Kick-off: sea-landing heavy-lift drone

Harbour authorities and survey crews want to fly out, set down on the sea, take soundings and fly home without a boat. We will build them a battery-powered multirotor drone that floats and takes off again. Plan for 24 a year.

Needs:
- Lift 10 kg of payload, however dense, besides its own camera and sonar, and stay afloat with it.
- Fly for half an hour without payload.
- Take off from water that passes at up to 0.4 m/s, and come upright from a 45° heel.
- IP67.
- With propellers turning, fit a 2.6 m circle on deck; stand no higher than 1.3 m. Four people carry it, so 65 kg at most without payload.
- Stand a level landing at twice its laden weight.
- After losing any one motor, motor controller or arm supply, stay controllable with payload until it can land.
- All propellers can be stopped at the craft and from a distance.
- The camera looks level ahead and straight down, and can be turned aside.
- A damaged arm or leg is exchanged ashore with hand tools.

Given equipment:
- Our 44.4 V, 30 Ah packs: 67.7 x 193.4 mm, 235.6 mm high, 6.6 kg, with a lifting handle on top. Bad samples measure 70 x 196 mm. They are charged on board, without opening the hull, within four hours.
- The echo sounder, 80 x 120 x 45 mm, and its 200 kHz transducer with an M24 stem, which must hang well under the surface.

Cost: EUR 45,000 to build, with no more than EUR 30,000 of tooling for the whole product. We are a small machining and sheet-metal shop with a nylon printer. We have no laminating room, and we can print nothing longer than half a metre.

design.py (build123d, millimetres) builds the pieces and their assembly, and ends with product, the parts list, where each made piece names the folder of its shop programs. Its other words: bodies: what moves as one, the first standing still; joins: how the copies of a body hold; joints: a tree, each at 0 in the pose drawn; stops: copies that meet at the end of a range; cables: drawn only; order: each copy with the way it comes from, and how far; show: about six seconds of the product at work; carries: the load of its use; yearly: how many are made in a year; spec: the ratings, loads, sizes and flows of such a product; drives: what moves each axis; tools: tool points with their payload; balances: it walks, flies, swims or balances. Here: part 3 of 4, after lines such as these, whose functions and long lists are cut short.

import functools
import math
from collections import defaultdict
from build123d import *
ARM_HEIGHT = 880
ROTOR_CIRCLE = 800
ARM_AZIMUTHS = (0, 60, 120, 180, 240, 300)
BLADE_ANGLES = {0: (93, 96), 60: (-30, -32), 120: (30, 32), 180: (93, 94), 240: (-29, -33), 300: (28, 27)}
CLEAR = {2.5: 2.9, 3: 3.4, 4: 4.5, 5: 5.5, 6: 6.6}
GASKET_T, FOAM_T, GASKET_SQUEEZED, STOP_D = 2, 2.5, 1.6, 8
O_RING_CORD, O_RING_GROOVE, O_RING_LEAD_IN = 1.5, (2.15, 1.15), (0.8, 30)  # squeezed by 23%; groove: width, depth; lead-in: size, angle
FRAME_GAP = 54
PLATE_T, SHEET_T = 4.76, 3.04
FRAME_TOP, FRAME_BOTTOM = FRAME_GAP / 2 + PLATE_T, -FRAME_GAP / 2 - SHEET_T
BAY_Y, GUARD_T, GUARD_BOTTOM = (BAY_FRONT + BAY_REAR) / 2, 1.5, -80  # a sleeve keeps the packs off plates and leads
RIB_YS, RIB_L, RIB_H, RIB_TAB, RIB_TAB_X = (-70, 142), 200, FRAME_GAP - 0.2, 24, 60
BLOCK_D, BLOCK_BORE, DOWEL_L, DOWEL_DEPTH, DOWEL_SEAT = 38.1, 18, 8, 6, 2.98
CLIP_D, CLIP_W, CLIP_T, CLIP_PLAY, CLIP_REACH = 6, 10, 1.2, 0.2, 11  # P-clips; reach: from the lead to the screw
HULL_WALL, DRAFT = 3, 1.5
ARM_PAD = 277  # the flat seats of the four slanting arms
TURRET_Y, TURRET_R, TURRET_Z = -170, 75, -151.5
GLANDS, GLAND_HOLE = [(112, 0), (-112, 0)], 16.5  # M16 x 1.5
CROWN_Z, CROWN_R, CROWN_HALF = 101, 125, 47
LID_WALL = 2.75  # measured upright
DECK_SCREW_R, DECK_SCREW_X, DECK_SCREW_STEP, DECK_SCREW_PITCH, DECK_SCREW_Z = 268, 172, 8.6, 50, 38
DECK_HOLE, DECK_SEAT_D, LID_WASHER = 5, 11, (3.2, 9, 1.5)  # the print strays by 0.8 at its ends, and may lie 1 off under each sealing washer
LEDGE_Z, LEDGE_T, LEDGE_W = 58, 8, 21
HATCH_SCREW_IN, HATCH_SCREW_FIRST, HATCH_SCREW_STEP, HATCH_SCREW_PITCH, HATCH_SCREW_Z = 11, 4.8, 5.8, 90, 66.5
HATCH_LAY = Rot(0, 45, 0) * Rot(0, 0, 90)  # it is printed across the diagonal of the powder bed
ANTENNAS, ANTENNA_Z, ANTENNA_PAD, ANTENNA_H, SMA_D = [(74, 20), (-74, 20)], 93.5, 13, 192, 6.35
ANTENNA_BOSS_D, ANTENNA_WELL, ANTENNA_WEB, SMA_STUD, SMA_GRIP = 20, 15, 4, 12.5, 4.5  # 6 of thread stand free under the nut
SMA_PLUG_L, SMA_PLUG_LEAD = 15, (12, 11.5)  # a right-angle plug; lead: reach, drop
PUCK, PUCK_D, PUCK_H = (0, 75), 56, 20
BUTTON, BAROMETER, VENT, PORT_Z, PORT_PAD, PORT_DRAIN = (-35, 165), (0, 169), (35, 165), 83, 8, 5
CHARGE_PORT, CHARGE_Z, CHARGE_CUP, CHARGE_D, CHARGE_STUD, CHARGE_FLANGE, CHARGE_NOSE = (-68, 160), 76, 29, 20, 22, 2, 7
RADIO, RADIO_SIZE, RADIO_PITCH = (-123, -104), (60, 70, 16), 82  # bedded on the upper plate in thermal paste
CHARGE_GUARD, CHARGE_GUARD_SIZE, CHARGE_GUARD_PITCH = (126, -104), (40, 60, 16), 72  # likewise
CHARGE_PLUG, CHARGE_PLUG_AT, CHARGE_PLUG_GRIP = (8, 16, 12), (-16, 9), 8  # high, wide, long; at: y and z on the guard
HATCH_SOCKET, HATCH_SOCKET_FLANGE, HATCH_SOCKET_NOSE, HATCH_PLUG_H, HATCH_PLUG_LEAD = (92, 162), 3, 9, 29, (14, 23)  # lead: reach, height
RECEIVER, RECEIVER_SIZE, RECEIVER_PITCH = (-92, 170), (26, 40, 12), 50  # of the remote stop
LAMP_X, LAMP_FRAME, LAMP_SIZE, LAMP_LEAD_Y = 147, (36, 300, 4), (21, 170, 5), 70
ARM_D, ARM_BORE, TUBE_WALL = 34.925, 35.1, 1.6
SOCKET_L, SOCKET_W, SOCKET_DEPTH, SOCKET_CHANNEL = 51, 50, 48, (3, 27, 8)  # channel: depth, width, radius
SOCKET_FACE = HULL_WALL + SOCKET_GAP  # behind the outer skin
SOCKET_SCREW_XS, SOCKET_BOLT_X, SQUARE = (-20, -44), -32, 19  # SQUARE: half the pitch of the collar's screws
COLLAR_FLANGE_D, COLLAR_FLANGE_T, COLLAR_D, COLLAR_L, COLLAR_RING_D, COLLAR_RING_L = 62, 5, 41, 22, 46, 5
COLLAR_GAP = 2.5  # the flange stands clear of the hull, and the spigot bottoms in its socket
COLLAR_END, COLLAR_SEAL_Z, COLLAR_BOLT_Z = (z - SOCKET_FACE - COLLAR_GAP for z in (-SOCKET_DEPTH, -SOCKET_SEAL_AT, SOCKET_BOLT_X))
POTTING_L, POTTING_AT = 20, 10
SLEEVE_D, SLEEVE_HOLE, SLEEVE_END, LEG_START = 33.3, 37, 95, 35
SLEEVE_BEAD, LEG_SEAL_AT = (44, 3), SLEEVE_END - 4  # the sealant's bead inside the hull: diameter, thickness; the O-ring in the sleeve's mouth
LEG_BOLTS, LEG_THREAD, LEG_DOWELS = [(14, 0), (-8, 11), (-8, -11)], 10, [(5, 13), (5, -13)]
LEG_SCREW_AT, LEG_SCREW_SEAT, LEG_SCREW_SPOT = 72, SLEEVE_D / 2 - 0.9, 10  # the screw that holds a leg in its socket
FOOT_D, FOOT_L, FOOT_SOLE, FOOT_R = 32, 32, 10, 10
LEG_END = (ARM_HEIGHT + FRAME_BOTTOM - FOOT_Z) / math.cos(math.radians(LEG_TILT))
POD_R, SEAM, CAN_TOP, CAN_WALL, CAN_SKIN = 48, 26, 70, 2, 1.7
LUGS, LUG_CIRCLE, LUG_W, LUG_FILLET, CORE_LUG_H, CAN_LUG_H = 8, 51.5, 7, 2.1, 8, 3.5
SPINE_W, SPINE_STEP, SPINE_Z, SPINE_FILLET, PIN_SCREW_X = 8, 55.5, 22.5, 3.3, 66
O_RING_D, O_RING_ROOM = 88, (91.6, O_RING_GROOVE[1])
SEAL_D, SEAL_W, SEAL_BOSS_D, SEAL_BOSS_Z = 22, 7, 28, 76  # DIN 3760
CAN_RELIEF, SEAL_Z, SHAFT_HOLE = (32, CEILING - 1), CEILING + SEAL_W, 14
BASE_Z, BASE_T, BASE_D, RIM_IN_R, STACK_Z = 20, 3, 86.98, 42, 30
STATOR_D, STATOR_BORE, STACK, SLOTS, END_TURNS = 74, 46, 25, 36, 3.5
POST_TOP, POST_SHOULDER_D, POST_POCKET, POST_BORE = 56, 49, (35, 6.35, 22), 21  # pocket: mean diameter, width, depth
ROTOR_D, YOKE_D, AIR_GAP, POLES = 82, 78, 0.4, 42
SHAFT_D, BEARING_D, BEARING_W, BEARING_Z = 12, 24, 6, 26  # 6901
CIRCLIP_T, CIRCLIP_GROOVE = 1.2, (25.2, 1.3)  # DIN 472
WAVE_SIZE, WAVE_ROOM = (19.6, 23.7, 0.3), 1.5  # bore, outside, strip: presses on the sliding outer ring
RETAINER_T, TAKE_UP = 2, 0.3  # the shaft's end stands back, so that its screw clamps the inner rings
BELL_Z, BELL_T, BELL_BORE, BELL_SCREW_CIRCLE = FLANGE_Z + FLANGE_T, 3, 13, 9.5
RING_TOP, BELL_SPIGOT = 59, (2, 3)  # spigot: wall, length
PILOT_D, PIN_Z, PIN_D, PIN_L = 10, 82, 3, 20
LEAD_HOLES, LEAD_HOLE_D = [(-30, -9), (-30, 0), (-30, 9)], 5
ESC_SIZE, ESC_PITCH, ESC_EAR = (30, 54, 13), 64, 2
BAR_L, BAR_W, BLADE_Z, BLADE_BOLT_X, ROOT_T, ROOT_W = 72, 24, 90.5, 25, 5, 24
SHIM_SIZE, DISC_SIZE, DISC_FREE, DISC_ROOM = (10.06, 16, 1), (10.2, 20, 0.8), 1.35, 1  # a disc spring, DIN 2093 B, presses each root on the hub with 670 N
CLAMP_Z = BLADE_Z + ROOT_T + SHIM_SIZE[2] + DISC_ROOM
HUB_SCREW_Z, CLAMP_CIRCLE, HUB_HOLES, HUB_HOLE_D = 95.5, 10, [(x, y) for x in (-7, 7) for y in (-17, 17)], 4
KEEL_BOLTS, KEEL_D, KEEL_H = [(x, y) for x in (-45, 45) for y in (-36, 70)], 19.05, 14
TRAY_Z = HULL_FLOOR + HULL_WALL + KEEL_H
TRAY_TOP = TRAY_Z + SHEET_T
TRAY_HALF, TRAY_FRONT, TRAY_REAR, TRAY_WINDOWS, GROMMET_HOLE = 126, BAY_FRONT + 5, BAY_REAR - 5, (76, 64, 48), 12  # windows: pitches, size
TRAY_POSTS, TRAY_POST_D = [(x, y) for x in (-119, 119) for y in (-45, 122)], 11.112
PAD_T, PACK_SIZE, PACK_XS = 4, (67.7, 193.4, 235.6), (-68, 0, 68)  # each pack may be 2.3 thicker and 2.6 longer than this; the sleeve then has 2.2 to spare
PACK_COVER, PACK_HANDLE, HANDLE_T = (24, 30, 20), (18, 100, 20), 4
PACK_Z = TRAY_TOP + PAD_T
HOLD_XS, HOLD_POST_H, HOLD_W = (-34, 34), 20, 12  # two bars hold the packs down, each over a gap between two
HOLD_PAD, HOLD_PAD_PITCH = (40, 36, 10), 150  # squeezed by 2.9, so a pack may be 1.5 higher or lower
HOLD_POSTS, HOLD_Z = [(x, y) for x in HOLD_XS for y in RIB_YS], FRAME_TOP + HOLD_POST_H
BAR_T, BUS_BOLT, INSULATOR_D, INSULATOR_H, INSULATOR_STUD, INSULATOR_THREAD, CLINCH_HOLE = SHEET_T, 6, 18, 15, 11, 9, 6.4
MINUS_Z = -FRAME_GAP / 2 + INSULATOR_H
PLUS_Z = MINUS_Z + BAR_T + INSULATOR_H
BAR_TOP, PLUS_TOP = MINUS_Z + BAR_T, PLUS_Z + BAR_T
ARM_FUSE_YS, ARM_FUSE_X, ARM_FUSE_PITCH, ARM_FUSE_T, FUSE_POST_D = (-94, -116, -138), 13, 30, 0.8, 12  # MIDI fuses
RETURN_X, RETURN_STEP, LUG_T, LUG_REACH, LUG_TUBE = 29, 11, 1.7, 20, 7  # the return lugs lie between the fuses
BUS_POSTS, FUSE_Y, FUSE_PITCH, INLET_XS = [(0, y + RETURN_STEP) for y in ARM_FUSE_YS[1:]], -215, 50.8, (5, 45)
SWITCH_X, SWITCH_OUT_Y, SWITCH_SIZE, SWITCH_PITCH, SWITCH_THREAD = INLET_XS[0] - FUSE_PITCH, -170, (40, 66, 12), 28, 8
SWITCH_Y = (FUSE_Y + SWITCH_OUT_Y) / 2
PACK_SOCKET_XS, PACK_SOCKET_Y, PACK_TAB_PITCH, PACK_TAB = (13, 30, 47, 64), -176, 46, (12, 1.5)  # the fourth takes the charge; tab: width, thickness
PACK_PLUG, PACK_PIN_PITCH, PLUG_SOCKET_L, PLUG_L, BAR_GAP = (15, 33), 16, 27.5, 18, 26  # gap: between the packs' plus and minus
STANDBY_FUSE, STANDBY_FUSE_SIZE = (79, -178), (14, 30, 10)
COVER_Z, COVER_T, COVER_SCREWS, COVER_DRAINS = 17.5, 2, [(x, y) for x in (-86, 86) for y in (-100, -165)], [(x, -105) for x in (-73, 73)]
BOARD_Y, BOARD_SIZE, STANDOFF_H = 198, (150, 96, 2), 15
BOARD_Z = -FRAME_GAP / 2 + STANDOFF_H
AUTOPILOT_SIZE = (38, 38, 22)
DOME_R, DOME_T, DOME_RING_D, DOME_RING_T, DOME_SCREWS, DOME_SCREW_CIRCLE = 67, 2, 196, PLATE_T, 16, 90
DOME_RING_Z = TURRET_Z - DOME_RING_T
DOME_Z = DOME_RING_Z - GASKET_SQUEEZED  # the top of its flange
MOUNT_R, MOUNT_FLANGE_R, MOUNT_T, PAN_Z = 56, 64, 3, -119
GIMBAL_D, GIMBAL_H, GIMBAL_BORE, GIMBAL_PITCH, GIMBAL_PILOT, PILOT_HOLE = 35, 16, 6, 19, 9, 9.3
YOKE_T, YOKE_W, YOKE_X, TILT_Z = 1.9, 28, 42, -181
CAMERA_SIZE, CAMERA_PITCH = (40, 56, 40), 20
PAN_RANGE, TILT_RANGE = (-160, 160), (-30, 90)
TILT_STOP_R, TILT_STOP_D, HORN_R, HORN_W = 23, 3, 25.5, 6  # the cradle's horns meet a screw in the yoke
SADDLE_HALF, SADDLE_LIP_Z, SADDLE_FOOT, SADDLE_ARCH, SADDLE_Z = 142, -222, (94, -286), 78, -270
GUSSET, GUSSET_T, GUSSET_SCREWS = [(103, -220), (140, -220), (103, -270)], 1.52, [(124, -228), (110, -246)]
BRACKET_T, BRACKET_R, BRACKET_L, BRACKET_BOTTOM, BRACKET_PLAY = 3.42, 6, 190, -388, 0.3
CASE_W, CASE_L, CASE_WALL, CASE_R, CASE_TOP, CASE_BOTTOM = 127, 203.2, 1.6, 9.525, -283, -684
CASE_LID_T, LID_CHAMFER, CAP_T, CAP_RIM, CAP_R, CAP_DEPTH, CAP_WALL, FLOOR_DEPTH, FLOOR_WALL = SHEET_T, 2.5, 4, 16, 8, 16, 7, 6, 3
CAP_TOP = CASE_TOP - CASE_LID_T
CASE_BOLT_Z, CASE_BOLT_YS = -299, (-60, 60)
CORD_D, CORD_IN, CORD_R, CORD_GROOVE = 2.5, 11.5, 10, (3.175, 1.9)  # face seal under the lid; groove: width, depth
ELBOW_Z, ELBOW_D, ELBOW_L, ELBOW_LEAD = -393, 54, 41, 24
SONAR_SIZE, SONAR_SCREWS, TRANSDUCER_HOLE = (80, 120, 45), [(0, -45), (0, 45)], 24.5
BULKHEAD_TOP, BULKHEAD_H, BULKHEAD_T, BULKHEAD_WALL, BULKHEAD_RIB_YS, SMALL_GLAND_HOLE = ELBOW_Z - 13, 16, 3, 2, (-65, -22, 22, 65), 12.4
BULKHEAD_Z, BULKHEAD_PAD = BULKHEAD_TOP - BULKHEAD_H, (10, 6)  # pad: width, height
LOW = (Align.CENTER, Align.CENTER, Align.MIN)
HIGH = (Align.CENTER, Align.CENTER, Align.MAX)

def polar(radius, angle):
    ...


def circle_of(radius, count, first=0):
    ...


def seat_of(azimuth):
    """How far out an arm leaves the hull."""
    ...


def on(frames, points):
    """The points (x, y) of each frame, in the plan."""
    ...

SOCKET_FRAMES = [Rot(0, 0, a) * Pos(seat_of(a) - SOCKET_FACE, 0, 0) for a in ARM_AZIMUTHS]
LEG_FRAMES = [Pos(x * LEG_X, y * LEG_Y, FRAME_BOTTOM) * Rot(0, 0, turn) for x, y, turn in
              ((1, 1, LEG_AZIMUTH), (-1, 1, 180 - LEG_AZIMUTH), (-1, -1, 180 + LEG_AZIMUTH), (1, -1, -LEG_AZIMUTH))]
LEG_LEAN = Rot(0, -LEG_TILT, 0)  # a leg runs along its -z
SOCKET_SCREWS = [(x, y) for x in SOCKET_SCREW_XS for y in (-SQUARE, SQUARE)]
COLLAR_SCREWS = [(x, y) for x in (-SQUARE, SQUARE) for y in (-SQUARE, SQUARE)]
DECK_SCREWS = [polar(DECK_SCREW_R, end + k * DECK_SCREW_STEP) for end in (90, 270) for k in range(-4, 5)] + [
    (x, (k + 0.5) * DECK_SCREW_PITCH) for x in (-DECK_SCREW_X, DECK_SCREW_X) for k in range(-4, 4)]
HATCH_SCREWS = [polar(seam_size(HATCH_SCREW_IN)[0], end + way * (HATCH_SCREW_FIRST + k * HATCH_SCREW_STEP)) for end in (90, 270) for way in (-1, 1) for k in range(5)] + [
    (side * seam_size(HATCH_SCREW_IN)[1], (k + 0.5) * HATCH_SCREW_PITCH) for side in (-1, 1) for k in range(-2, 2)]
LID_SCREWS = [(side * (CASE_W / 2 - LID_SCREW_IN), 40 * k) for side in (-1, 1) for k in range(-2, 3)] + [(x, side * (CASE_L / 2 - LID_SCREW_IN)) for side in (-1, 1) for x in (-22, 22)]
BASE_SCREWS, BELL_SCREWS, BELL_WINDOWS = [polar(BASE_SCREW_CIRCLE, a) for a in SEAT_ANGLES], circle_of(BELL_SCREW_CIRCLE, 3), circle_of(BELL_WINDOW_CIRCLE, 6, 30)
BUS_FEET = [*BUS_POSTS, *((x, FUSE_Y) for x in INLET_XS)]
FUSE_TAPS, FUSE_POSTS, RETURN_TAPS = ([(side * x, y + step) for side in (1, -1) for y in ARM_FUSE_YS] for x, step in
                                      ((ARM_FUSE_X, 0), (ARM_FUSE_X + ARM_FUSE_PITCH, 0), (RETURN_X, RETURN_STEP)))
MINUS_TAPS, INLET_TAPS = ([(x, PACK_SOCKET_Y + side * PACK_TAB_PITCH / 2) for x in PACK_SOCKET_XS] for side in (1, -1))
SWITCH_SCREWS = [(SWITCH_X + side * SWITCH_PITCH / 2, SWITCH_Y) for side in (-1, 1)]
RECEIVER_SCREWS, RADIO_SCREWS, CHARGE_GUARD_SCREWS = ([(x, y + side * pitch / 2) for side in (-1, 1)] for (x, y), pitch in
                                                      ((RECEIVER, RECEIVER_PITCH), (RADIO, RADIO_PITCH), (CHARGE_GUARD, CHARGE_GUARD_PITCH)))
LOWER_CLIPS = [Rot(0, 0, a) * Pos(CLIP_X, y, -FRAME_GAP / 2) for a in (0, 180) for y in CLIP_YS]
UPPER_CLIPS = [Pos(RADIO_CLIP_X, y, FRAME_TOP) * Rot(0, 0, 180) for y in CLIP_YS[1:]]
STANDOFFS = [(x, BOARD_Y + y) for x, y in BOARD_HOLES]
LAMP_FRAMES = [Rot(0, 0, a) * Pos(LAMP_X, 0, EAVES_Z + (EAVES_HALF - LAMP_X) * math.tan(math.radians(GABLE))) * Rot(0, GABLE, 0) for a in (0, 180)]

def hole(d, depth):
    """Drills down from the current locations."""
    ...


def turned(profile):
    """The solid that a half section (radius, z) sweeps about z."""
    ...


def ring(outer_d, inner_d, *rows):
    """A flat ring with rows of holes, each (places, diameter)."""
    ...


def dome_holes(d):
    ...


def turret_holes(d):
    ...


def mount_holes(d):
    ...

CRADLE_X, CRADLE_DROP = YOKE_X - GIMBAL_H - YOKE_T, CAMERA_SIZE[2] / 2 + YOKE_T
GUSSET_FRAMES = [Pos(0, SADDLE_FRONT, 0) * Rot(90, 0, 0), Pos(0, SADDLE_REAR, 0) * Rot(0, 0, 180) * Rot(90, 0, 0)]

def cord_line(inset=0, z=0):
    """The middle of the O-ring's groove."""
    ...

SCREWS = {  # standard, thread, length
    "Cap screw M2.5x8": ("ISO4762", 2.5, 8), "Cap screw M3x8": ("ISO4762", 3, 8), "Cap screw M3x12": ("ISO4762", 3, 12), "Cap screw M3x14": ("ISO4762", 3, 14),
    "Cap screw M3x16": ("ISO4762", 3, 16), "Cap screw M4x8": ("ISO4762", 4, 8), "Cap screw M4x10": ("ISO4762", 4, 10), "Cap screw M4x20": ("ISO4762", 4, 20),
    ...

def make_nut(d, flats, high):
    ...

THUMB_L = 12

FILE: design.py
def make_shaft_seal():
    r, room, w = SHAFT_D / 2, (SEAL_D - SHAFT_D) / 2, SEAL_W
    case = [(0.93, 0), (1, 0.1), (1, 0.9), (0.93, 1), (0.76, 1), (0.72, 0.95), (0.72, 0.28)]
    lips = [(0.3, 0.28), (0.25, 0.42), (0.3, 0.56), (0.4, 0.6), (0.4, 0.72), (0.3, 0.76), (0.36, 0.88), (0.3, 0.95), (0.23, 0.95), (0, 0.72), (0.205, 0.28), (0.21, 0.18), (0, 0.1), (0, 0.04), (0.22, 0)]
    return turned([*((r + a * room, b * w) for a, b in case), *((r + a * w, b * w) for a, b in lips)])


def make_o_ring(bore):
    with BuildPart() as o_ring:
        Torus((bore + O_RING_CORD) / 2, O_RING_CORD / 2)
    return o_ring.part


def make_case_o_ring():
    with BuildPart() as o_ring:
        path = cord_line().wire()
        with BuildSketch(Plane(path @ 0, z_dir=path % 0)):
            Circle(CORD_D / 2)
        sweep(path=path)
    return o_ring.part


def make_stator():
    """The slotted stack, and the end turns of its 36 coils on both faces."""
    outer, inner = STATOR_D / 2 - 2, POST_SHOULDER_D / 2 + 2
    with BuildPart() as coils:
        add(turned([(inner, 0), (outer, 0), (outer, END_TURNS - 1), (outer - 1, END_TURNS), (inner + 1, END_TURNS), (inner, END_TURNS - 1)]))
        with Locations((0, 0, END_TURNS)):
            with PolarLocations((outer + inner) / 2, SLOTS):
                Box(outer, 0.8, END_TURNS, mode=Mode.SUBTRACT)
    with BuildPart() as stator:
        with BuildSketch():
            add(ring(STATOR_D, STATOR_BORE))
            with PolarLocations(STATOR_D / 2, SLOTS):
                Rectangle(3, 1.4, mode=Mode.SUBTRACT)
        extrude(amount=STACK)
        with Locations(Pos(0, 0, STACK), Rot(180, 0, 0)):
            add(coils.part)
    return stator.part


def make_magnet_ring():
    """A steel yoke with 42 magnets; its z counts from the stator's lower face."""
    with BuildPart() as rotor:
        with BuildSketch(Plane.XY.offset(-1)):
            add(ring(ROTOR_D, YOKE_D))
        extrude(amount=RING_TOP - STACK_Z + 1)
        with BuildSketch():
            add(ring(YOKE_D, STATOR_D + 2 * AIR_GAP))
            with PolarLocations(YOKE_D / 2, POLES):
                Rectangle(6, 0.9, mode=Mode.SUBTRACT)
        extrude(amount=STACK)
    return rotor.part


def eared_box(size, pitch, ear, screw):
    """A potted unit that stands on z = 0, with a screw ear at each end of its y."""
    with BuildPart() as unit:
        with BuildSketch():
            RectangleRounded(*size[:2], 3)
        extrude(amount=size[2])
        with BuildSketch():
            SlotCenterToCenter(pitch, 2.6 * screw, rotation=90)
            with GridLocations(0, pitch, 1, 2):
                Circle(CLEAR[screw] / 2, mode=Mode.SUBTRACT)
        extrude(amount=ear)
    return unit.part


def make_speed_controller():
    return eared_box(ESC_SIZE, ESC_PITCH, ESC_EAR, 3)


def make_radio():
    return eared_box(RADIO_SIZE, RADIO_PITCH, 2, 3)


def make_receiver():
    return eared_box(RECEIVER_SIZE, RECEIVER_PITCH, 2, 3)


def charge_plug_frame():
    """On the guard's inner side; its z points out."""
    return Pos(-CHARGE_GUARD_SIZE[0] / 2, *CHARGE_PLUG_AT) * Rot(0, -90, 0)


def make_charge_guard():
    with BuildPart() as guard:
        add(eared_box(CHARGE_GUARD_SIZE, CHARGE_GUARD_PITCH, 2, 3))
        with Locations(charge_plug_frame()):
            Box(CHARGE_PLUG[0] - 2, CHARGE_PLUG[1] - 2, CHARGE_PLUG_GRIP + 0.5, align=HIGH, mode=Mode.SUBTRACT)
    return guard.part


def make_charge_plug():
    with BuildPart() as plug:
        Box(*CHARGE_PLUG, align=LOW)
        Box(CHARGE_PLUG[0] - 1.96, CHARGE_PLUG[1] - 2, CHARGE_PLUG_GRIP, align=HIGH)  # grips in its socket
    return plug.part


def make_p_clip():
    """It lies on z = 0 with its lead along y; the band's two ends meet under the screw."""
    loop, bend, end = (CLIP_D + CLIP_T) / 2, 1 + CLIP_T / 2, CLIP_REACH + CLIP_W / 2
    middle, upper = loop + CLIP_T / 2, 1.5 * CLIP_T + CLIP_PLAY
    fall = math.degrees(math.asin((middle - upper - bend) / (loop + bend)))
    knee = polar(loop + bend, fall)[0]
    with BuildPart() as clip:
        with BuildLine(Plane.XZ) as path:
            Line((end, CLIP_T / 2), (0, CLIP_T / 2))
            CenterArc((0, middle), loop, -90, -270 - fall)
            CenterArc((knee, upper + bend), bend, 180 - fall, 90 + fall)
            Line((knee, upper), (end, upper))
        with BuildSketch(Plane((end, 0, CLIP_T / 2), x_dir=(0, 1, 0), z_dir=(-1, 0, 0))):
            Rectangle(CLIP_W, CLIP_T)
        sweep(path=path.line)
        with Locations((CLIP_REACH, 0, CLIP_D)):
            hole(4.4, CLIP_D)
        fillet(clip.edges().filter_by(Axis.Z).group_by(Axis.X)[-1], 0.4 * CLIP_W)
    return clip.part


def make_sonar_unit():
    with BuildPart() as unit:
        add(rounded_block(SONAR_SIZE, 1))
        with Locations(*[Pos(*p) * Rot(180, 0, 0) for p in SONAR_SCREWS]):
            hole(4, 7)
    return unit.part


ARM_LEADS = {"plus": (-7.5, 5.25), "minus": (-7.5, -5.25), "upper": (7.5, 4), "lower": (7.5, -4)}  # across and up, at the root of a right-hand arm
POWER_D, SIGNAL_D = 6.5, 2.5


def make_potting():
    with BuildPart() as potting:
        with BuildSketch():
            Circle(ARM_D / 2 - TUBE_WALL - 0.02)
            for lead, (across, up) in ARM_LEADS.items():
                with Locations((-up, across)):
                    Circle((POWER_D if across < 0 else SIGNAL_D) / 2 + 0.1, mode=Mode.SUBTRACT)
        extrude(amount=POTTING_L)
    return potting.part


def make_battery():
    wide, long, high = PACK_HANDLE
    with BuildPart() as pack:
        Box(*PACK_SIZE, align=LOW)
        fillet(pack.edges(), 4)
        with Locations((0, (PACK_COVER[1] - PACK_SIZE[1]) / 2 + 4, PACK_SIZE[2])):
            Box(*PACK_COVER, align=LOW)  # protection board, under its cover; both leads leave here
        with BuildSketch(Plane.YZ):  # lifting handle
            with Locations((0, PACK_SIZE[2])):
                RectangleRounded(long, 2 * high, 2 * HANDLE_T)
                RectangleRounded(long - 2 * HANDLE_T, 2 * (high - HANDLE_T), HANDLE_T, mode=Mode.SUBTRACT)
        extrude(amount=wide / 2, both=True)
    return pack.part


def plug_section():
    """Its two cut corners key it."""
    with BuildSketch() as section:
        Rectangle(*PACK_PLUG)
        chamfer(section.vertices().group_by(Axis.Y)[0], 3)
    return section.sketch


def make_socket():
    with BuildPart() as socket:
        extrude(plug_section(), amount=PLUG_SOCKET_L)
        with Locations((0, 0, PLUG_SOCKET_L)):
            Box(PACK_PLUG[0] - 3, PACK_PLUG[1] - 5, 10, align=HIGH, mode=Mode.SUBTRACT)
        with BuildSketch():  # a tab from each contact
            SlotCenterToCenter(PACK_TAB_PITCH, PACK_TAB[0], rotation=90)
            with GridLocations(0, PACK_TAB_PITCH, 1, 2):
                Circle(CLEAR[5] / 2, mode=Mode.SUBTRACT)
        extrude(amount=PACK_TAB[1])
    return socket.part


def make_plug():
    with BuildPart() as plug:
        extrude(plug_section(), amount=PLUG_L)
        Box(PACK_PLUG[0] - 2.96, PACK_PLUG[1] - 5, 9.5, align=HIGH)  # grips in its socket
    return plug.part


def make_lug():
    """A crimped ring terminal; the lead leaves along x."""
    with BuildPart() as lug:
        with BuildSketch():
            Circle(5)
            Rectangle(LUG_REACH - 7, LUG_TUBE + 1, align=(Align.MIN, Align.CENTER))
            Circle(5.3 / 2, mode=Mode.SUBTRACT)
        extrude(amount=LUG_T)
        with Locations(Pos(LUG_REACH, 0, LUG_TUBE / 2 + 0.1) * Rot(0, 90, 0)):
            Cylinder(LUG_TUBE / 2, 10, align=HIGH)
            hole(4.5, 7)
    return lug.part


FUSE_POST_H = PLUS_TOP + FRAME_GAP / 2


def make_fuse_post():
    with BuildPart() as post:
        Cylinder(FUSE_POST_D / 2, FUSE_POST_H, align=LOW)
        with Locations(Pos(0, 0, FUSE_POST_H), Rot(180, 0, 0)):
            hole(5, INSULATOR_THREAD)
    return post.part


def make_insulator():
    with BuildPart() as insulator:
        Cylinder(INSULATOR_D / 2, INSULATOR_H, align=LOW)
        Cylinder(BUS_BOLT / 2, INSULATOR_STUD, align=HIGH)
        with Locations((0, 0, INSULATOR_H)):
            hole(BUS_BOLT, INSULATOR_THREAD)
    return insulator.part


def bolted_fuse(pitch, screw, blade, body):
    """A flat blade (width, thickness) on z = 0, with the body round its middle."""
    with BuildPart() as fuse:
        with BuildSketch():
            Rectangle(pitch + blade[0], blade[0])
            with GridLocations(pitch, 0, 2, 1):
                Circle(CLEAR[screw] / 2, mode=Mode.SUBTRACT)
        extrude(amount=blade[1])
        with Locations((0, 0, blade[1] / 2)):
            Box(*body)
    return fuse.part


def make_fuse():
    return bolted_fuse(FUSE_PITCH, BUS_BOLT, (16, 1), (24, 19, 11))


def make_arm_fuse():
    return bolted_fuse(ARM_FUSE_PITCH, 5, (11, ARM_FUSE_T), (15, 12, 8))


SWITCH_TERMINALS = [(FUSE_Y - SWITCH_Y, INSULATOR_H + BAR_T), (SWITCH_OUT_Y - SWITCH_Y, 2 * INSULATOR_H + BAR_T)]  # y and height


def make_main_switch():
    with BuildPart() as switch:
        add(rounded_block(SWITCH_SIZE, 1))
        with Locations(*[Pos(side * SWITCH_PITCH / 2, 0) * Rot(180, 0, 0) for side in (-1, 1)]):
            hole(4, SWITCH_THREAD)
        for y, high in SWITCH_TERMINALS:
            with Locations((0, y, high)):
                Cylinder(7, high, align=HIGH)
                hole(BUS_BOLT, 11)
    return switch.part


def rounded_block(size, edge):
    with BuildPart() as block:
        with BuildSketch():
            RectangleRounded(*size[:2], 3)
        extrude(amount=size[2])
        chamfer(block.edges().group_by(Axis.Z)[-1], edge)
    return block.part


def make_autopilot():
    return rounded_block(AUTOPILOT_SIZE, 2)


def make_lamp():
    return rounded_block(LAMP_SIZE, 1)

def make_standby_fuse():
    return rounded_block(STANDBY_FUSE_SIZE, 1)


def make_probe():
    return rounded_block((18, 18, 8), 1)


def bulkhead(d, stud, head, bore=0):
    """A fitting that seats on z = 0: a threaded stud below, and the head's outline above."""
    return turned([(bore / 2, -stud), (d / 2 - 0.5, -stud), (d / 2, 0.5 - stud), (d / 2, 0), *head, (bore / 2, head[-1][1])])


def make_antenna():
    return bulkhead(SMA_D, SMA_STUD, [(5, 0), (5, 42), (6.3, 45), (6.3, 62), (5.6, 100), (4.3, ANTENNA_H - 3), (2.5, ANTENNA_H)])


def make_antenna_plug():
    """Its coupling nut begins at z = 0, and its lead leaves along -y."""
    reach, drop = SMA_PLUG_LEAD
    with BuildPart() as plug:
        add(make_nut(SMA_D, 8, SMA_GRIP + 0.5))
        with Locations((0, 0, -SMA_GRIP - 0.5)):
            Cylinder(3.8, SMA_PLUG_L - SMA_GRIP - 0.5, align=HIGH)
        with Locations(Pos(0, 0, -drop) * Rot(90, 0, 0)):
            Cylinder(2, reach, align=LOW)
    return plug.part


def make_charge_socket():
    r, top = CHARGE_D / 2, CHARGE_FLANGE + CHARGE_NOSE
    return bulkhead(CHARGE_D, CHARGE_STUD, [(r + 2.5, 0), (r + 2.5, CHARGE_FLANGE), (r, CHARGE_FLANGE), (r, top - 0.5), (r - 0.5, top)])


def make_charge_cap():
    r, top = CHARGE_D / 2, CHARGE_NOSE + 2
    return turned([(r, 0), (r + 2, 0), (r + 2, top - 1), (r + 1, top), (0, top), (0, CHARGE_NOSE + 0.5), (r, CHARGE_NOSE + 0.5)])


def make_puck():
    r = PUCK_D / 2
    return bulkhead(12, 12, [(r, 0), (r, PUCK_H - 3), (r - 3, PUCK_H), (15, PUCK_H + 1), (15, PUCK_H + 6), (13, PUCK_H + 8)])


def make_vent():
    return bulkhead(12, PORT_PAD + 6, [(8.5, 0), (8.5, 4), (7, 5.5)])


def make_barometer():
    return bulkhead(12, PORT_PAD + 8, [(8.5, 0), (8.5, 5), (5, 7)])


def make_hatch_socket():
    top = HATCH_SOCKET_FLANGE + HATCH_SOCKET_NOSE
    return bulkhead(16, 12, [(10, 0), (10, HATCH_SOCKET_FLANGE), (8, HATCH_SOCKET_FLANGE), (8, top - 0.5), (7.5, top)])


def make_hatch_plug():
    reach, high = HATCH_PLUG_LEAD
    with BuildPart() as plug:
        Cylinder(9.5, HATCH_PLUG_H, align=LOW)
        with Locations(Pos(0, 0, high) * Rot(90, 0, 0)):
            Cylinder(5, reach, align=LOW)  # the lead's outlet
        with Locations(Rot(180, 0, 0)):
            hole(16, HATCH_SOCKET_NOSE + 1)
    return plug.part


def make_drain_plug():
    return bulkhead(12, 10, [(11, 0), (11, 3), (7, 4), (7, 9)])


def make_gland():
    return bulkhead(16, 8, [(10.9, 0), (10.9, 3.5), (7.6, 3.5), (7.6, 5.5), (10.6, 5.5), (10.6, 19), (7.6, 25)], 10.4)


def make_small_gland():
    return bulkhead(12, 8, [(8.4, 0), (8.4, 3.5), (6, 3.5), (6, 5.5), (8.4, 5.5), (8.4, 16), (6, 22)], 6.5)


def make_grommet():
    groove, flange, bore, top = GROMMET_HOLE / 2, GROMMET_HOLE / 2 + 2, GROMMET_HOLE / 2 - 2, SHEET_T
    return turned([(bore, -3), (groove - 0.7, -3), (groove - 0.05, -1), (groove - 0.05, top), (flange, top), (flange, top + 1), (flange - 1, top + 2), (bore, top + 2)])


def make_transducer():
    return bulkhead(24, 30, [(37.5, 0), (37.5, 3), (35, 5)])


def make_elbow():
    with BuildPart() as elbow:
        add(bulkhead(16, 12, [(ELBOW_D / 2, 0), (ELBOW_D / 2, ELBOW_L - 6), (ELBOW_D / 2 - 4, ELBOW_L)]))
        with Locations(Pos(0, 0, ELBOW_LEAD) * Rot(0, -90, 0)):
            Cylinder(8, ELBOW_D / 2 + 8, align=LOW)  # the lead's outlet
    return elbow.part


def make_stop_switch():
    with BuildPart() as switch:
        add(turned([(0, -26), (7, -26), (7, -15), (8, -15), (8, 0), (9, 0), (9, 1.2), (8.2, 2), (6.1, 2), (6.1, -3), (0, -3)]))
        with Locations(*[(x, y, -26) for x in (-4, 4) for y in (-2.5, 2.5)]):
            Box(0.5, 2.8, 7, align=HIGH)
    return switch.part


def make_stop_button():
    return turned([(0, -0.5), (6, -0.5), (6, 2), (5.7, 2.3), (0, 2.3)])


def make_gimbal_stator():
    with BuildPart() as stator:
        add(turned([(GIMBAL_BORE / 2, -YOKE_T), (GIMBAL_PILOT / 2, -YOKE_T), (GIMBAL_PILOT / 2, 0), (GIMBAL_D / 2, 0),
                    (GIMBAL_D / 2, 4), (14.7, 4), (14.7, GIMBAL_H - 4.7), (GIMBAL_BORE / 2, GIMBAL_H - 4.7)]))
        with Locations(*[Pos(0, side * GIMBAL_PITCH / 2) * Rot(180, 0, 0) for side in (-1, 1)]):
            hole(3, 4)
    return stator.part


def make_gimbal_rotor():
    with BuildPart() as rotor:
        add(turned([(14.8, 4.3), (GIMBAL_D / 2, 4.3), (GIMBAL_D / 2, GIMBAL_H), (GIMBAL_PILOT / 2, GIMBAL_H), (GIMBAL_PILOT / 2, GIMBAL_H + YOKE_T),
                    (GIMBAL_BORE / 2, GIMBAL_H + YOKE_T), (GIMBAL_BORE / 2, GIMBAL_H - 4.6), (14.8, GIMBAL_H - 4.6)]))
        with Locations(*[(0, side * GIMBAL_PITCH / 2, GIMBAL_H) for side in (-1, 1)]):
            hole(3, 4)
    return rotor.part


def make_camera():
    wide, long, high = CAMERA_SIZE
    with BuildPart() as camera:
        with Locations((0, long / 2, 0)):
            Box(wide, long - 12, high, align=(Align.CENTER, Align.MAX, Align.CENTER))
        chamfer(camera.edges().filter_by(Axis.Y), 2)
        with Locations(Pos(0, -long / 2, 0) * Rot(90, 0, 0)):
            Cylinder(17, 12, align=HIGH)
            hole(28, 2)
        with Locations(*[Pos(side * CAMERA_PITCH / 2, 0, -high / 2) * Rot(180, 0, 0) for side in (-1, 1)]):
            hole(3, 4)
    return camera.part


# Where each copy stands, and the order in which it goes in

LEVEL = Pos(0, 0, ARM_HEIGHT)
UP, DOWN = Rot(0, 0, 0), Rot(180, 0, 0)
ALONG_X = Rot(0, 90, 0)  # turns z to +x
SQUEEZE, FOAM_SQUEEZE = (GASKET_T - GASKET_SQUEEZED) / 2, (FOAM_T - GASKET_SQUEEZED) / 2
PAD_SQUEEZE = (PACK_Z + PACK_SIZE[2] + HOLD_PAD[2] - HOLD_Z) / 2
PLACES, BODIES, JOINS, JOINTS, STOPS, DRIVES, CABLES, SPIN = defaultdict(list), defaultdict(list), [], [], [], [], [], {}


def place(name, *frames, body=None):
    """Notes copies of a piece and returns their names."""
    first = len(PLACES[name])
    PLACES[name] += [LEVEL * frame for frame in frames]
    names = [f"{name}-{first + k + 1}" for k in range(len(frames))]
    if body:
        BODIES[body] += names
    return names


def heading(frame):
    return [round(v, 5) for v in Plane(frame).z_dir]


def spot(frame):
    return [round(v, 3) for v in (LEVEL * frame).position]


def put(names, side, travel):
    """One step: the copies come in from the side to which the frame's z points."""
    return {"put": names, "from": heading(side), "travel": travel}


def group(name, steps, side, travel):
    return [{"group": name, "steps": steps}, put([f"@{name}"], side, travel)]


def fit(name, frames, travel, body=None):
    """Steps for copies that each go in against their own z, as screws do."""
    ways = defaultdict(list)
    for frame in frames:
        ways[tuple(heading(frame))] += place(name, frame, body=body)
    return [{"put": names, "from": list(way), "travel": travel} for way, names in ways.items()]


def screws(name, frames, body=None):
    return fit(name, frames, SCREWS[name][2] + 2, body)


def at(points, z, frame=UP, facing=UP):
    return [frame * Pos(x, y, z) * facing for x, y in points]


def join(how, first, second):
    JOINS.extend([a, b, how] for a in first for b in second)


def lead(d, finish, corners, bodies=None):
    """A cable along straight runs, bent at a radius of 3.2 diameters."""
    points = [Vector(p) + Vector(0, 0, ARM_HEIGHT) for p in corners]
    bodies = bodies or ["frame"] * len(points)
    runs = [(b - a).normalized() for a, b in zip(points, points[1:])]
    through = [(bodies[0], points[0], runs[0])]
    for body, corner, come, go in zip(bodies[1:], points[1:], runs, runs[1:]):
        reach = 3.2 * d * math.tan(math.radians(come.get_angle(go)) / 2)
        through += [(body, corner - come * reach, come), (body, corner + go * reach, go)] if reach > 0.5 else [(body, corner, go)]
    through.append((bodies[-1], points[-1], runs[-1]))
    CABLES.append({"d": d, "finish": finish, "through": [[body, [round(v, 2) for v in p], [round(v, 4) for v in way]] for body, p, way in through]})


def seen(frame, points):
    return [tuple((frame * Pos(*p)).position) for p in points]


def pod_frame(azimuth):
    return Rot(0, 0, azimuth) * Pos(ROTOR_CIRCLE, 0, 0) * Rot(0, 0, 180)


def rotor_frames(azimuth, lower):
    frame = pod_frame(azimuth) * (DOWN if lower else UP)
    turn = BLADE_ANGLES[azimuth][lower] - azimuth - 180
    return frame, frame * Rot(0, 0, -turn if lower else turn)


def rotor_name(azimuth, lower):
    return f"{'lower' if lower else 'upper'} rotor {ARM_AZIMUTHS.index(azimuth) + 1}"


def build_motor(azimuth, lower):
    name, (frame, spun) = rotor_name(azimuth, lower), rotor_frames(azimuth, lower)
    out, into = frame, frame * DOWN
    base, stator = place("Motor base", frame), place("Stator", frame * Pos(0, 0, STACK_Z))
    seats = [frame * Pos(0, 0, z) for z in (BEARING_Z, POST_TOP - BEARING_W)]
    outer, inner = place("Bearing outer ring", *seats), place("Bearing inner ring", *seats, body=name)
    shaft, bell = place("Rotor shaft", spun, body=name), place("Rotor bell", spun, body=name)
    magnets = place("Magnet ring", spun * Pos(0, 0, STACK_Z), body=name)
    clip, can = place("Circlip", frame * Pos(0, 0, BEARING_Z - CIRCLIP_T)), place("Motor can", frame)
    seal = place("Shaft seal", frame * Pos(0, 0, SEAL_Z - SEAL_W))  # its spring side faces the water, and is packed with marine grease
    # The seal is also bedded in retaining compound, the base in thermal paste
    for how, first, second in (("glue", stator, base), ("glue", magnets, bell), ("press", outer[:1], base), ("snap", clip, base), ("press", seal, can)):
        join(how, first, second)
    JOINTS.append({"name": name, "type": "hinge", "on": "frame", "moves": name, "at": spot(frame * Pos(0, 0, STACK_Z + STACK / 2)), "axis": [0, 0, 1]})
    DRIVES.append({"joint": name, "by": stator + magnets, "rated": 2.75, "peak": 5.5, "speed": 4500 * 6, "brake": False})
    SPIN[name] = 1 if (ARM_AZIMUTHS.index(azimuth) + lower) % 2 == 0 else -1
    for (x, y), colour in zip(LEAD_HOLES, ("red", "yellow", "blue")):
        low = BASE_Z - ESC_SIZE[2] + 2.5
        lead(4, f"{colour} rubber", seen(frame, [(-ESC_SIZE[0] / 2, y, low), (x, y, low), (x, y, STACK_Z - END_TURNS)]))
    motor = [{"put": base}, put(stator, out, 37), *fit("Wave washer", [frame * Pos(0, 0, POST_TOP - BEARING_W - WAVE_ROOM / 2)], 12),
             put([outer[1], inner[1]], out, 10), put(shaft, out, 35),
             put(place("Bearing spacer", spun * Pos(0, 0, BEARING_Z + BEARING_W), body=name), into, 34), put([outer[0], inner[0]], into, 15), put(clip, into, 8),
             put(place("Retaining washer", spun * Pos(0, 0, BEARING_Z - RETAINER_T), body=name), into, 8),
             *screws("Button screw M5x10", [spun * Pos(0, 0, BEARING_Z - RETAINER_T) * DOWN], name),
             *fit("Speed controller", [frame * Pos(0, 0, BASE_Z) * DOWN], 10),
             *screws("Button screw M3x5", at([(0, -ESC_PITCH / 2), (0, ESC_PITCH / 2)], BASE_Z - ESC_EAR, frame, DOWN))]
    return [*group(f"{name} motor", motor, out, 24), *fit("Cap screw M2.5x8", at(BASE_SCREWS, BASE_Z + BASE_T, frame), 45),
            *group(f"{name} bell", [{"put": bell}, put(magnets, into, 10)], out, 70), *screws("Button screw M3x6", at(BELL_SCREWS, BELL_Z + BELL_T, spun), name),
            *fit("Pod O-ring", [frame * Pos(0, 0, SEAM + O_RING_ROOM[1] / 2)], 70),
            *group(f"{name} can", [{"put": can}, put(seal, into, 52)], out, 70),
            *screws("Cap screw M3x8", at(circle_of(LUG_CIRCLE, LUGS), SEAM + CAN_LUG_H, frame))]


def build_propeller(azimuth, lower):
    name, (frame, spun) = rotor_name(azimuth, lower), rotor_frames(azimuth, lower)
    roots = [spun * Rot(0, 0, a) * Pos(BLADE_BOLT_X, 0, BLADE_Z + ROOT_T / 2) * (DOWN if lower else UP) for a in (0, 180)]
    top = CLAMP_Z + SHEET_T
    pin_frame = spun * Pos(-PIN_L / 2, 0, PIN_Z) * ALONG_X
    pin = place("Drive pin", pin_frame, body=name)
    shaft, end_screw = ([copy for copy in BODIES[name] if copy.startswith(piece)] for piece in ("Rotor shaft", "Button screw M5x10"))
    hub_screw = place("Cap screw M4x8", spun * Pos(0, 0, HUB_SCREW_Z), body=name)
    hub, bolts = place("Propeller hub", spun, body=name), [(-BLADE_BOLT_X, 0), (BLADE_BOLT_X, 0)]
    clamp_screws = place("Cap screw M3x8", *at(circle_of(CLAMP_CIRCLE, 4, 45), top, spun), body=name)
    blade_bolts = place("Button screw M5x20", *at(bolts, top, spun), body=name)
    blades, eyes = place("Anticlockwise blade" if SPIN[name] > 0 else "Clockwise blade", *roots, body=name), place("Blade eye", *roots, body=name)
    moulded = []
    for blade, eye in zip(blades, eyes):
        join("overmould", [blade], [eye])
        moulded += group(blade.lower(), [{"put": [eye]}, put([blade], frame, 10)], frame, 20)
    join("glue", hub_screw + end_screw, shaft)  # removable threadlocker; the torque goes by the drive pin
    join("glue", clamp_screws + blade_bolts, hub)  # removable threadlocker
    return [put(pin, pin_frame, PIN_L), put(hub, frame, 25), put(hub_screw, frame, 10), *moulded,
            *fit("Blade bush", at(bolts, BLADE_Z, spun), 12, name), *fit("Shim ring", at(bolts, BLADE_Z + ROOT_T, spun), 5, name),
            *fit("Disc spring", at(bolts, CLAMP_Z - (DISC_ROOM + DISC_FREE) / 2, spun), 5, name), *fit("Clamp plate", [spun * Pos(0, 0, CLAMP_Z)], 10, name),
            put(clamp_screws, frame, 10), put(blade_bolts, frame, 22)]


def build_arm(azimuth):
    arm, pod, seat = Rot(0, 0, azimuth), pod_frame(azimuth), seat_of(azimuth)
    out, wall = arm * ALONG_X, arm * Pos(seat, 0, 0)
    left = math.cos(math.radians(azimuth)) < 0
    core = place("Pod core", pod)
    pipe = place("Arm tube" if seat == ARM_PAD else "Side arm tube", wall * Pos(-SOCKET_FACE - SOCKET_DEPTH, 0, 0) * ALONG_X)
    potting = place("Potting", wall * Pos(POTTING_AT, 0, 0) * ALONG_X * Rot(0, 0, 180 * left))
    collar_frame = wall * Pos(COLLAR_GAP, 0, 0) * ALONG_X
    collar = place("Arm collar", collar_frame)
    o_ring = place("Collar O-ring", collar_frame * Pos(0, 0, COLLAR_SEAL_Z))
    join("glue", pipe, core + potting + collar)  # the collar with a pin through its cross hole and the tube's
    steps = [{"put": core}, *build_motor(azimuth, False), *build_motor(azimuth, True), put(pipe, pod * ALONG_X, 35),
             *screws("Sealing screw M4x8", [pod * side * Pos(PIN_SCREW_X, 0, SPINE_Z) for side in (UP, DOWN)]),
             put(collar, pod * ALONG_X, 80), put(o_ring, pod * ALONG_X, 50), {"put": potting, "in_place": "poured"}]
    collar_screws = [{"put": place("Cap screw M4x20", *at(pair, COLLAR_FLANGE_T, collar_frame)), "path": [[*polar(24, azimuth), 0], [0, 0, rise]]}
                     for pair, rise in ((COLLAR_SCREWS[:2], 100), (COLLAR_SCREWS[2:], -250))]  # from above and below the arm
    return [*group(f"arm {ARM_AZIMUTHS.index(azimuth) + 1}", steps, out, 60), *collar_screws,
            *screws("Cap screw M4x55", [wall * Pos(SOCKET_BOLT_X - SOCKET_FACE, 0, FRAME_GAP / 2)])]


def build_bar(name, z, taps):
    bar, nuts = place(name, Pos(0, 0, z)), place("Clinch nut", *at(taps, z, facing=DOWN))
    join("press", nuts, bar)
    return group(name.lower(), [{"put": bar}, put(nuts, DOWN, 5)], UP, 40)


def build_bus():
    floor, standby = -FRAME_GAP / 2, place("Standby fuse", Pos(*STANDBY_FUSE, -FRAME_GAP / 2))
    join("glue", standby, ["Lower plate-1"])
    return [*fit("Insulator", at(BUS_FEET, floor), 15), *fit("Lock nut M6", at(BUS_FEET, FRAME_BOTTOM, facing=DOWN), 10),
            *fit("Main switch", [Pos(SWITCH_X, SWITCH_Y, floor)], 10), *screws("Cap screw M4x10", at(SWITCH_SCREWS, FRAME_BOTTOM, facing=DOWN)),
            *fit("Fuse post", at(FUSE_POSTS, floor), 10), *screws("Button screw M5x10", at(FUSE_POSTS, FRAME_BOTTOM, facing=DOWN)), put(standby, UP, 10),
            *build_bar("Minus bar", MINUS_Z, RETURN_TAPS + MINUS_TAPS), *build_bar("Inlet bar", MINUS_Z, INLET_TAPS),
            *fit("Insulator", at(BUS_POSTS, BAR_TOP), 15), *build_bar("Plus bar", PLUS_Z, FUSE_TAPS), *fit("Fuse", [Pos(INLET_XS[0] - FUSE_PITCH / 2, FUSE_Y, BAR_TOP)], 30),
            *screws("Cap screw M6x10", [*at([(SWITCH_X, FUSE_Y), (INLET_XS[0], FUSE_Y)], BAR_TOP + 1), Pos(INLET_XS[1], FUSE_Y, BAR_TOP), *at([*BUS_POSTS, (SWITCH_X, SWITCH_OUT_Y)], PLUS_TOP)]),
            *fit("Arm fuse", at([((tap[0] + post[0]) / 2, tap[1]) for tap, post in zip(FUSE_TAPS, FUSE_POSTS)], PLUS_TOP), 10),
            *screws("Button screw M5x10", at(FUSE_TAPS, PLUS_TOP + ARM_FUSE_T)),
            *fit("Pack lead socket", at([(x, PACK_SOCKET_Y) for x in PACK_SOCKET_XS], BAR_TOP), 25), *screws("Button screw M5x10", at(MINUS_TAPS + INLET_TAPS, BAR_TOP + PACK_TAB[1]))]


def close_bus():
    """Each arm's leads are bolted to its fuse and to the minus bar; then the cover goes on."""
    steps = []
    for taps, z in ((RETURN_TAPS, BAR_TOP), (FUSE_POSTS, PLUS_TOP + ARM_FUSE_T)):
        steps += [*fit("Arm lead lug", [Pos(x, y, z) * Rot(0, 0, 180 * (x < 0)) for x, y in taps], 8), *screws("Button screw M5x10", at(taps, z + LUG_T))]
    return [*steps, *fit("Bus cover", [UP], 20), *screws("Button screw M3x6", at(COVER_SCREWS, FRAME_TOP + COVER_T))]


def build_packs():
    """They are charged where they stand. For renewal they come out by their handles, once four thumb screws have freed the two bars."""
    steps = fit("Battery", at([(x, BAY_Y) for x in PACK_XS], PACK_Z), 250)
    for x in HOLD_XS:
        bar = place("Hold-down bar", Pos(x, BAY_Y, HOLD_Z))
        pads = place("Hold-down pad", *at([(x, BAY_Y + side * HOLD_PAD_PITCH / 2) for side in (-1, 1)], HOLD_Z + PAD_SQUEEZE, facing=DOWN))
        join("glue", pads, bar)
        steps += group(f"hold-down bar {HOLD_XS.index(x) + 1}", [{"put": bar}, put(pads, DOWN, 5)], UP, 25)
    plugs = place("Pack lead plug", *at([(x, PACK_SOCKET_Y) for x in PACK_SOCKET_XS], BAR_TOP + PLUG_SOCKET_L))
    for k, plug in enumerate(plugs, 1):
        join("press", [plug], [f"Pack lead socket-{k}"])  # held by its sprung contacts, and pulled by hand
    charge_plug = place("Charge lead plug", Pos(*CHARGE_GUARD, FRAME_TOP) * charge_plug_frame())
    join("press", charge_plug, ["Charge guard-1"])  # likewise
    return [*steps, *fit("Thumb screw", at(HOLD_POSTS, HOLD_Z + PLATE_T), THUMB_L + 2), {"put": plugs, "path": [[0, 0, 13], [0, 20, 0], [0, 0, 40]]},
            {"put": charge_plug, "path": [[-20, 0, 0], [0, 0, 40]]}]


def clip_down(frames):
    return [*fit("P-clip", frames, 10), *screws("Button screw M4x6", [frame * Pos(CLIP_REACH, 0, 2 * CLIP_T + CLIP_PLAY) for frame in frames])]


def build_frame():
    floor, board_top = -FRAME_GAP / 2, BOARD_Z + BOARD_SIZE[2]
    board, autopilot = place("Carrier board", Pos(0, BOARD_Y, BOARD_Z)), place("Flight controller", Pos(0, BOARD_Y, board_top))
    grommets, plates = place("Grommet", *at(GLANDS, TRAY_Z)), ["Lower plate-1", "Upper plate-1"]
    ribs = place("Frame rib", *[Pos(0, y + SHEET_T / 2, (RIB_H - FRAME_GAP) / 2) * Rot(90, 0, 0) for y in RIB_YS])
    join("solder", autopilot, board)
    join("glue", grommets, ["Battery tray-1"])
    join("glue", ribs, plates)
    join("glue", ["Bay guard-1"], plates[1:])
    blocks = []
    for k, frame in enumerate(LEG_FRAMES, 1):
        block, dowels = place("Leg block", frame * Pos(0, 0, SHEET_T)), place("Dowel", *at(LEG_DOWELS, SHEET_T + DOWEL_DEPTH, frame, DOWN))
        join("press", dowels, block)
        blocks += group(f"leg block {k}", [{"put": block}, put(dowels, DOWN, 8)], UP, 70)
    upper = [{"put": place("Upper plate", Pos(0, 0, FRAME_GAP / 2))}, *fit("Hold-down post", at(HOLD_POSTS, FRAME_TOP), 10), *screws("Button screw M5x12", at(HOLD_POSTS, FRAME_GAP / 2, facing=DOWN)),
             *through_wall("Hatch socket", "Nut M16", Pos(*HATCH_SOCKET, FRAME_TOP), PLATE_T, 15),
             *(step for name, where in (("Stop receiver", RECEIVER), ("Radio", RADIO), ("Charge guard", CHARGE_GUARD)) for step in fit(name, at([where], FRAME_TOP), 10)),
             *screws("Button screw M3x6", at(RECEIVER_SCREWS + RADIO_SCREWS + CHARGE_GUARD_SCREWS, FRAME_TOP + 2)), *clip_down(UPPER_CLIPS)]
    return [{"put": place("Lower plate", Pos(0, 0, FRAME_BOTTOM))}, put(place("Arm socket", *SOCKET_FRAMES), UP, 10),
            *screws("Cap screw M4x10", at(on(SOCKET_FRAMES, SOCKET_SCREWS), FRAME_BOTTOM, facing=DOWN)),
            *build_bus(), *fit("Standoff", at(STANDOFFS, floor), 12), *screws("Cap screw M3x8", at(STANDOFFS, FRAME_BOTTOM, facing=DOWN)),
            put(place("Tray post", *at(TRAY_POSTS, TRAY_TOP)), DOWN, 10), *screws("Cap screw M5x12", at(TRAY_POSTS, floor)),
            put(place("Battery tray", Pos(0, 0, TRAY_Z)), DOWN, 10), *screws("Button screw M5x12", at(TRAY_POSTS, TRAY_Z, facing=DOWN)), put(grommets, UP, 10), *clip_down(LOWER_CLIPS),
            *group("avionics", [{"put": board}, put(autopilot, UP, 10)], UP, 45), *screws("Cap screw M3x8", at(STANDOFFS, board_top)),
            put(ribs, UP, 65), *blocks, *group("upper plate", upper, UP, 15),
            *screws("Cap screw M4x10", at(on(SOCKET_FRAMES, SOCKET_SCREWS), FRAME_TOP)), *fit("Bay guard", [UP], 120)]


def through_wall(name, nut, frame, wall, travel):
    """A fitting from outside, and its nut from inside."""
    # Each seats on the sealing ring that it is sold with
    return [*fit(name, [frame], travel), put(place(nut, frame * Pos(0, 0, -wall)), frame * DOWN, travel)]


def build_camera():
    turret, floor = Pos(0, TURRET_Y, 0), TURRET_Z + HULL_WALL
    pan, tilt, yoke = turret * Pos(0, 0, PAN_Z) * DOWN, turret * Pos(YOKE_X, 0, TILT_Z) * Rot(0, -90, 0), turret * Pos(0, 0, PAN_Z - GIMBAL_H)
    cradle, pair = turret * Pos(0, 0, TILT_Z - CRADLE_DROP) * DOWN, [(0, -GIMBAL_PITCH / 2), (0, GIMBAL_PITCH / 2)]
    pan_motor = place("Gimbal stator", pan) + place("Gimbal rotor", pan, body="yoke")
    tilt_motor = place("Gimbal stator", tilt, body="yoke") + place("Gimbal rotor", tilt, body="camera")
    for name, parent, body, frame, axis, limits, motor in (("pan", "frame", "yoke", pan, [0, 0, 1], PAN_RANGE, pan_motor), ("tilt", "yoke", "camera", tilt, [1, 0, 0], TILT_RANGE, tilt_motor)):
        JOINTS.append({"name": name, "type": "hinge", "on": parent, "moves": body, "at": spot(frame * Pos(0, 0, GIMBAL_H / 2)), "axis": axis, "range": list(limits)})
        DRIVES.append({"joint": name, "by": motor, "rated": 0.06, "peak": 0.12, "speed": 100, "brake": False})
    pin = tilt * Pos(TILT_STOP_R, 0, 0)
    arm = [{"put": place("Yoke", yoke, body="yoke")}, *screws("Button screw M3x20", [pin * Pos(0, 0, -YOKE_T) * DOWN], "yoke"), *fit("Lock nut M3", [pin], 22, "yoke")]
    STOPS.extend({"joint": name, "at": end, "between": between} for name, limits, between in
                 (("pan", PAN_RANGE, ["Yoke-1", "Gimbal mount-1"]), ("tilt", TILT_RANGE, ["Cradle-1", "Button screw M3x20-1"])) for end in limits)
    gimbal = [{"put": place("Gimbal mount", turret)}, put(pan_motor, DOWN, 35), *screws("Button screw M3x6", at(pair, PAN_Z + MOUNT_T, turret)),
              *group("yoke", arm, DOWN, 30), *screws("Button screw M3x5", at(pair, -YOKE_T, yoke, DOWN), "yoke"),
              put(tilt_motor, tilt, 70), *screws("Button screw M3x5", at(pair, -YOKE_T, tilt, DOWN), "yoke"),
              put(place("Cradle", cradle, body="camera"), tilt, 60), *screws("Button screw M3x5", at(pair, GIMBAL_H + YOKE_T, tilt), "camera"),
              put(place("Camera", turret * Pos(0, 0, TILT_Z), body="camera"), Rot(90, 0, 0), 50),
              *screws("Button screw M3x5", at([(-CAMERA_PITCH / 2, 0), (CAMERA_PITCH / 2, 0)], 0, cradle), "camera")]
    dome_ring, clamp_z = place("Dome ring", turret * Pos(0, 0, DOME_RING_Z)), DOME_Z - DOME_T - SHEET_T
    studs = place("Cap screw M3x16", *at(dome_holes(3)[0], DOME_RING_Z + DOME_RING_T, turret))  # they stay in the ring; dome and gimbal come off from below
    join("glue", studs + ["Hull-1"], dome_ring)  # the studs with threadlocker, the hull with marine sealant
    return [*group("dome ring", [{"put": dome_ring}, put(studs, UP, 18)], DOWN, 80), *fit("Washer M4", at(turret_holes(4)[0], floor, turret), 5),
            *screws("Cap screw M4x8", at(turret_holes(4)[0], floor + 0.8, turret)),
            *group("gimbal", gimbal, DOWN, 110), *screws("Button screw M3x6", at(mount_holes(3)[0], DOME_RING_Z - MOUNT_T, turret, DOWN)),
            *(put(place(name, turret * Pos(0, 0, z)), DOWN, 75) for name, z in (("Dome gasket", DOME_Z - SQUEEZE), ("Dome", DOME_Z), ("Dome clamp", clamp_z))),
            *fit("Lock nut M3", at(dome_holes(3)[0], clamp_z, turret, DOWN), 6)]


def build_keel():
    pipe, floor, cap, tray = (place(f"Case {name}", UP) for name in ("tube", "floor", "cap", "bulkhead"))
    shell, foam = place("Saddle", UP), place("Saddle foam", UP)
    bolts = [Pos(side * CASE_W / 2, y, CASE_BOLT_Z) * Rot(0, side * 90, 0) for side in (1, -1) for y in CASE_BOLT_YS]
    join("glue", floor + cap + tray, pipe)
    join("glue", foam, shell)
    saddle = [{"put": shell}, {"put": foam, "in_place": "poured"}]
    for frame in GUSSET_FRAMES:
        saddle += [put(place("Gusset", frame, frame * Pos(0, 0, GUSSET_T) * Rot(0, 180, 0)), frame, 5),
                   *fit("Tapping screw", at([(side * x, z) for side in (-1, 1) for x, z in GUSSET_SCREWS], GUSSET_T, frame), 12)]
    lid = [{"put": place("Case lid", Pos(0, 0, CAP_TOP))}, *fit("Sonar unit", [Pos(0, 0, CAP_TOP) * DOWN], 10), *screws("Sealing screw M4x8", at(SONAR_SCREWS, CASE_TOP))]
    case = [{"put": pipe}, *(step for side in (1, -1) for step in through_wall("Elbow", "Nut M16", Pos(side * CASE_W / 2, 0, ELBOW_Z) * Rot(0, 0, 90 - side * 90) * ALONG_X, CASE_WALL, 16)),
            *group("case bulkhead", [{"put": tray}, *through_wall("Transducer gland", "Nut M12", Pos(0, 0, BULKHEAD_Z) * DOWN, BULKHEAD_T, 20)], DOWN, 285),
            *group("case floor", [{"put": floor}, *through_wall("Transducer", "Nut M24", Pos(0, 0, CASE_BOTTOM) * DOWN, CASE_LID_T, 35)], DOWN, 35), put(cap, UP, 20),
            *fit("Case O-ring", [Pos(0, 0, CAP_TOP - CORD_GROOVE[1] / 2)], 5), *group("case lid", lid, UP, 50), *screws("Button screw M3x8", at(LID_SCREWS, CASE_TOP))]
    return [*group("saddle", saddle, DOWN, 30), put(place("Payload bracket", Pos(0, 0, SADDLE_Z)), DOWN, 25),
            *screws("Cap screw M5x60", at(KEEL_BOLTS, SADDLE_Z - BRACKET_T, facing=DOWN)), *group("case", case, DOWN, 115),
            put(place("Shim washer", *bolts), DOWN, 100),  # as thick as the bent bracket needs
            *screws("Button screw M5x14", [frame * Pos(0, 0, BRACKET_PLAY + BRACKET_T) for frame in bolts])]

def build_leg(frame):
    """One screw draws the leg against its socket's bore; undone, it lets the leg slide out. The O-ring and the screw's seal keep the sea out of the greased fit."""
    axis = frame * LEG_LEAN
    leg, foot = place("Leg", axis * Pos(0, 0, FOOT_SOLE - LEG_END)), place("Foot", axis * Pos(0, 0, -LEG_END))
    plug = place("Leg plug", axis * Pos(0, 0, -LEG_START))
    join("glue", leg, plug + foot)
    return [put(place("Leg O-ring", axis * Pos(0, 0, -LEG_SEAL_AT)), axis * DOWN, 10),
            *group(f"leg {LEG_FRAMES.index(frame) + 1}", [{"put": leg}, put(plug, axis, 50), put(foot, axis * DOWN, 25)], axis * DOWN, 65),
            *screws("Sealing screw M5x16", [axis * Pos(LEG_SCREW_SEAT, 0, -LEG_SCREW_AT) * ALONG_X])]


def build_deck():
    halves, inserts = place("Deck half", UP, Rot(0, 0, 180)), place("Insert", *at(HATCH_SCREWS, LEDGE_Z))
    join("glue", halves[:1], halves[1:])
    for insert, (_, y) in zip(inserts, HATCH_SCREWS):
        join("press", [insert], [halves[y > 0]])  # knurled, and melted in
    deck = [{"put": halves[:1]}, put(halves[1:], Rot(-90, 0, 0), 5), put(inserts, UP, 15)]
    for frame in LAMP_FRAMES:
        rim, lamp = place("Lamp frame", frame), place("Navigation lamp", frame)
        join("glue", rim + lamp, halves)
        deck += [put(rim, frame, 5), put(lamp, frame, 6)]
    return [*fit("Deck gasket", [Pos(0, 0, FRAME_TOP - FOAM_SQUEEZE)], 10), *group("deck", deck, UP, 25),
            *fit("Sealing washer", at(DECK_SCREWS, DECK_SCREW_Z), 12), *screws("Cap screw M3x12", at(DECK_SCREWS, DECK_SCREW_Z + LID_WASHER[2]))]


def build_hatch():
    """It is opened only for service: the packs are charged through its capped port."""
    hatch, port, charge = place("Hatch", HATCH_LAY.inverse()), Pos(*BUTTON, PORT_Z), Pos(*CHARGE_PORT, CHARGE_Z)
    JOINTS.append({"name": "stop", "type": "slide", "on": "frame", "moves": "stop button", "at": spot(port * Pos(0, 0, 2)), "axis": [0, 0, -1], "range": [0, 2.5],
                   "holds_by": ["Stop button-1", "Stop switch-1"]})
    steps = [{"put": hatch}, *through_wall("Charge socket", "Nut M20", charge, PORT_PAD, 30), *fit("Charge cap", [charge * Pos(0, 0, CHARGE_FLANGE)], 12),
             *(step for frame in at(ANTENNAS, ANTENNA_Z) for step in through_wall("Antenna", "Antenna nut", frame, ANTENNA_WEB, 22)),
             put(place("Antenna plug", *at(ANTENNAS, ANTENNA_Z - SMA_STUD + SMA_GRIP)), DOWN, 15),
             *through_wall("Satellite puck", "Nut M12", Pos(*PUCK, CROWN_Z), LID_WALL, 15), *through_wall("Vent", "Nut M12", Pos(*VENT, PORT_Z), PORT_PAD, 18),
             *through_wall("Barometer", "Nut M12", Pos(*BAROMETER, PORT_Z), PORT_PAD, 20),
             put(place("Stop switch", port) + place("Stop button", port, body="stop button"), UP, 40), put(place("Stop nut", port * Pos(0, 0, -PORT_PAD)), DOWN, 30)]
    return [*fit("Hatch gasket", [Pos(0, 0, LEDGE_Z - FOAM_SQUEEZE)], 25), *fit("Hatch plug", [Pos(*HATCH_SOCKET, FRAME_TOP + HATCH_SOCKET_FLANGE)], 12),
            *group("hatch", steps, UP, 30), *fit("Sealing washer", at(HATCH_SCREWS, HATCH_SCREW_Z), 12), *screws("Cap screw M3x14", at(HATCH_SCREWS, HATCH_SCREW_Z + LID_WASHER[2]))]
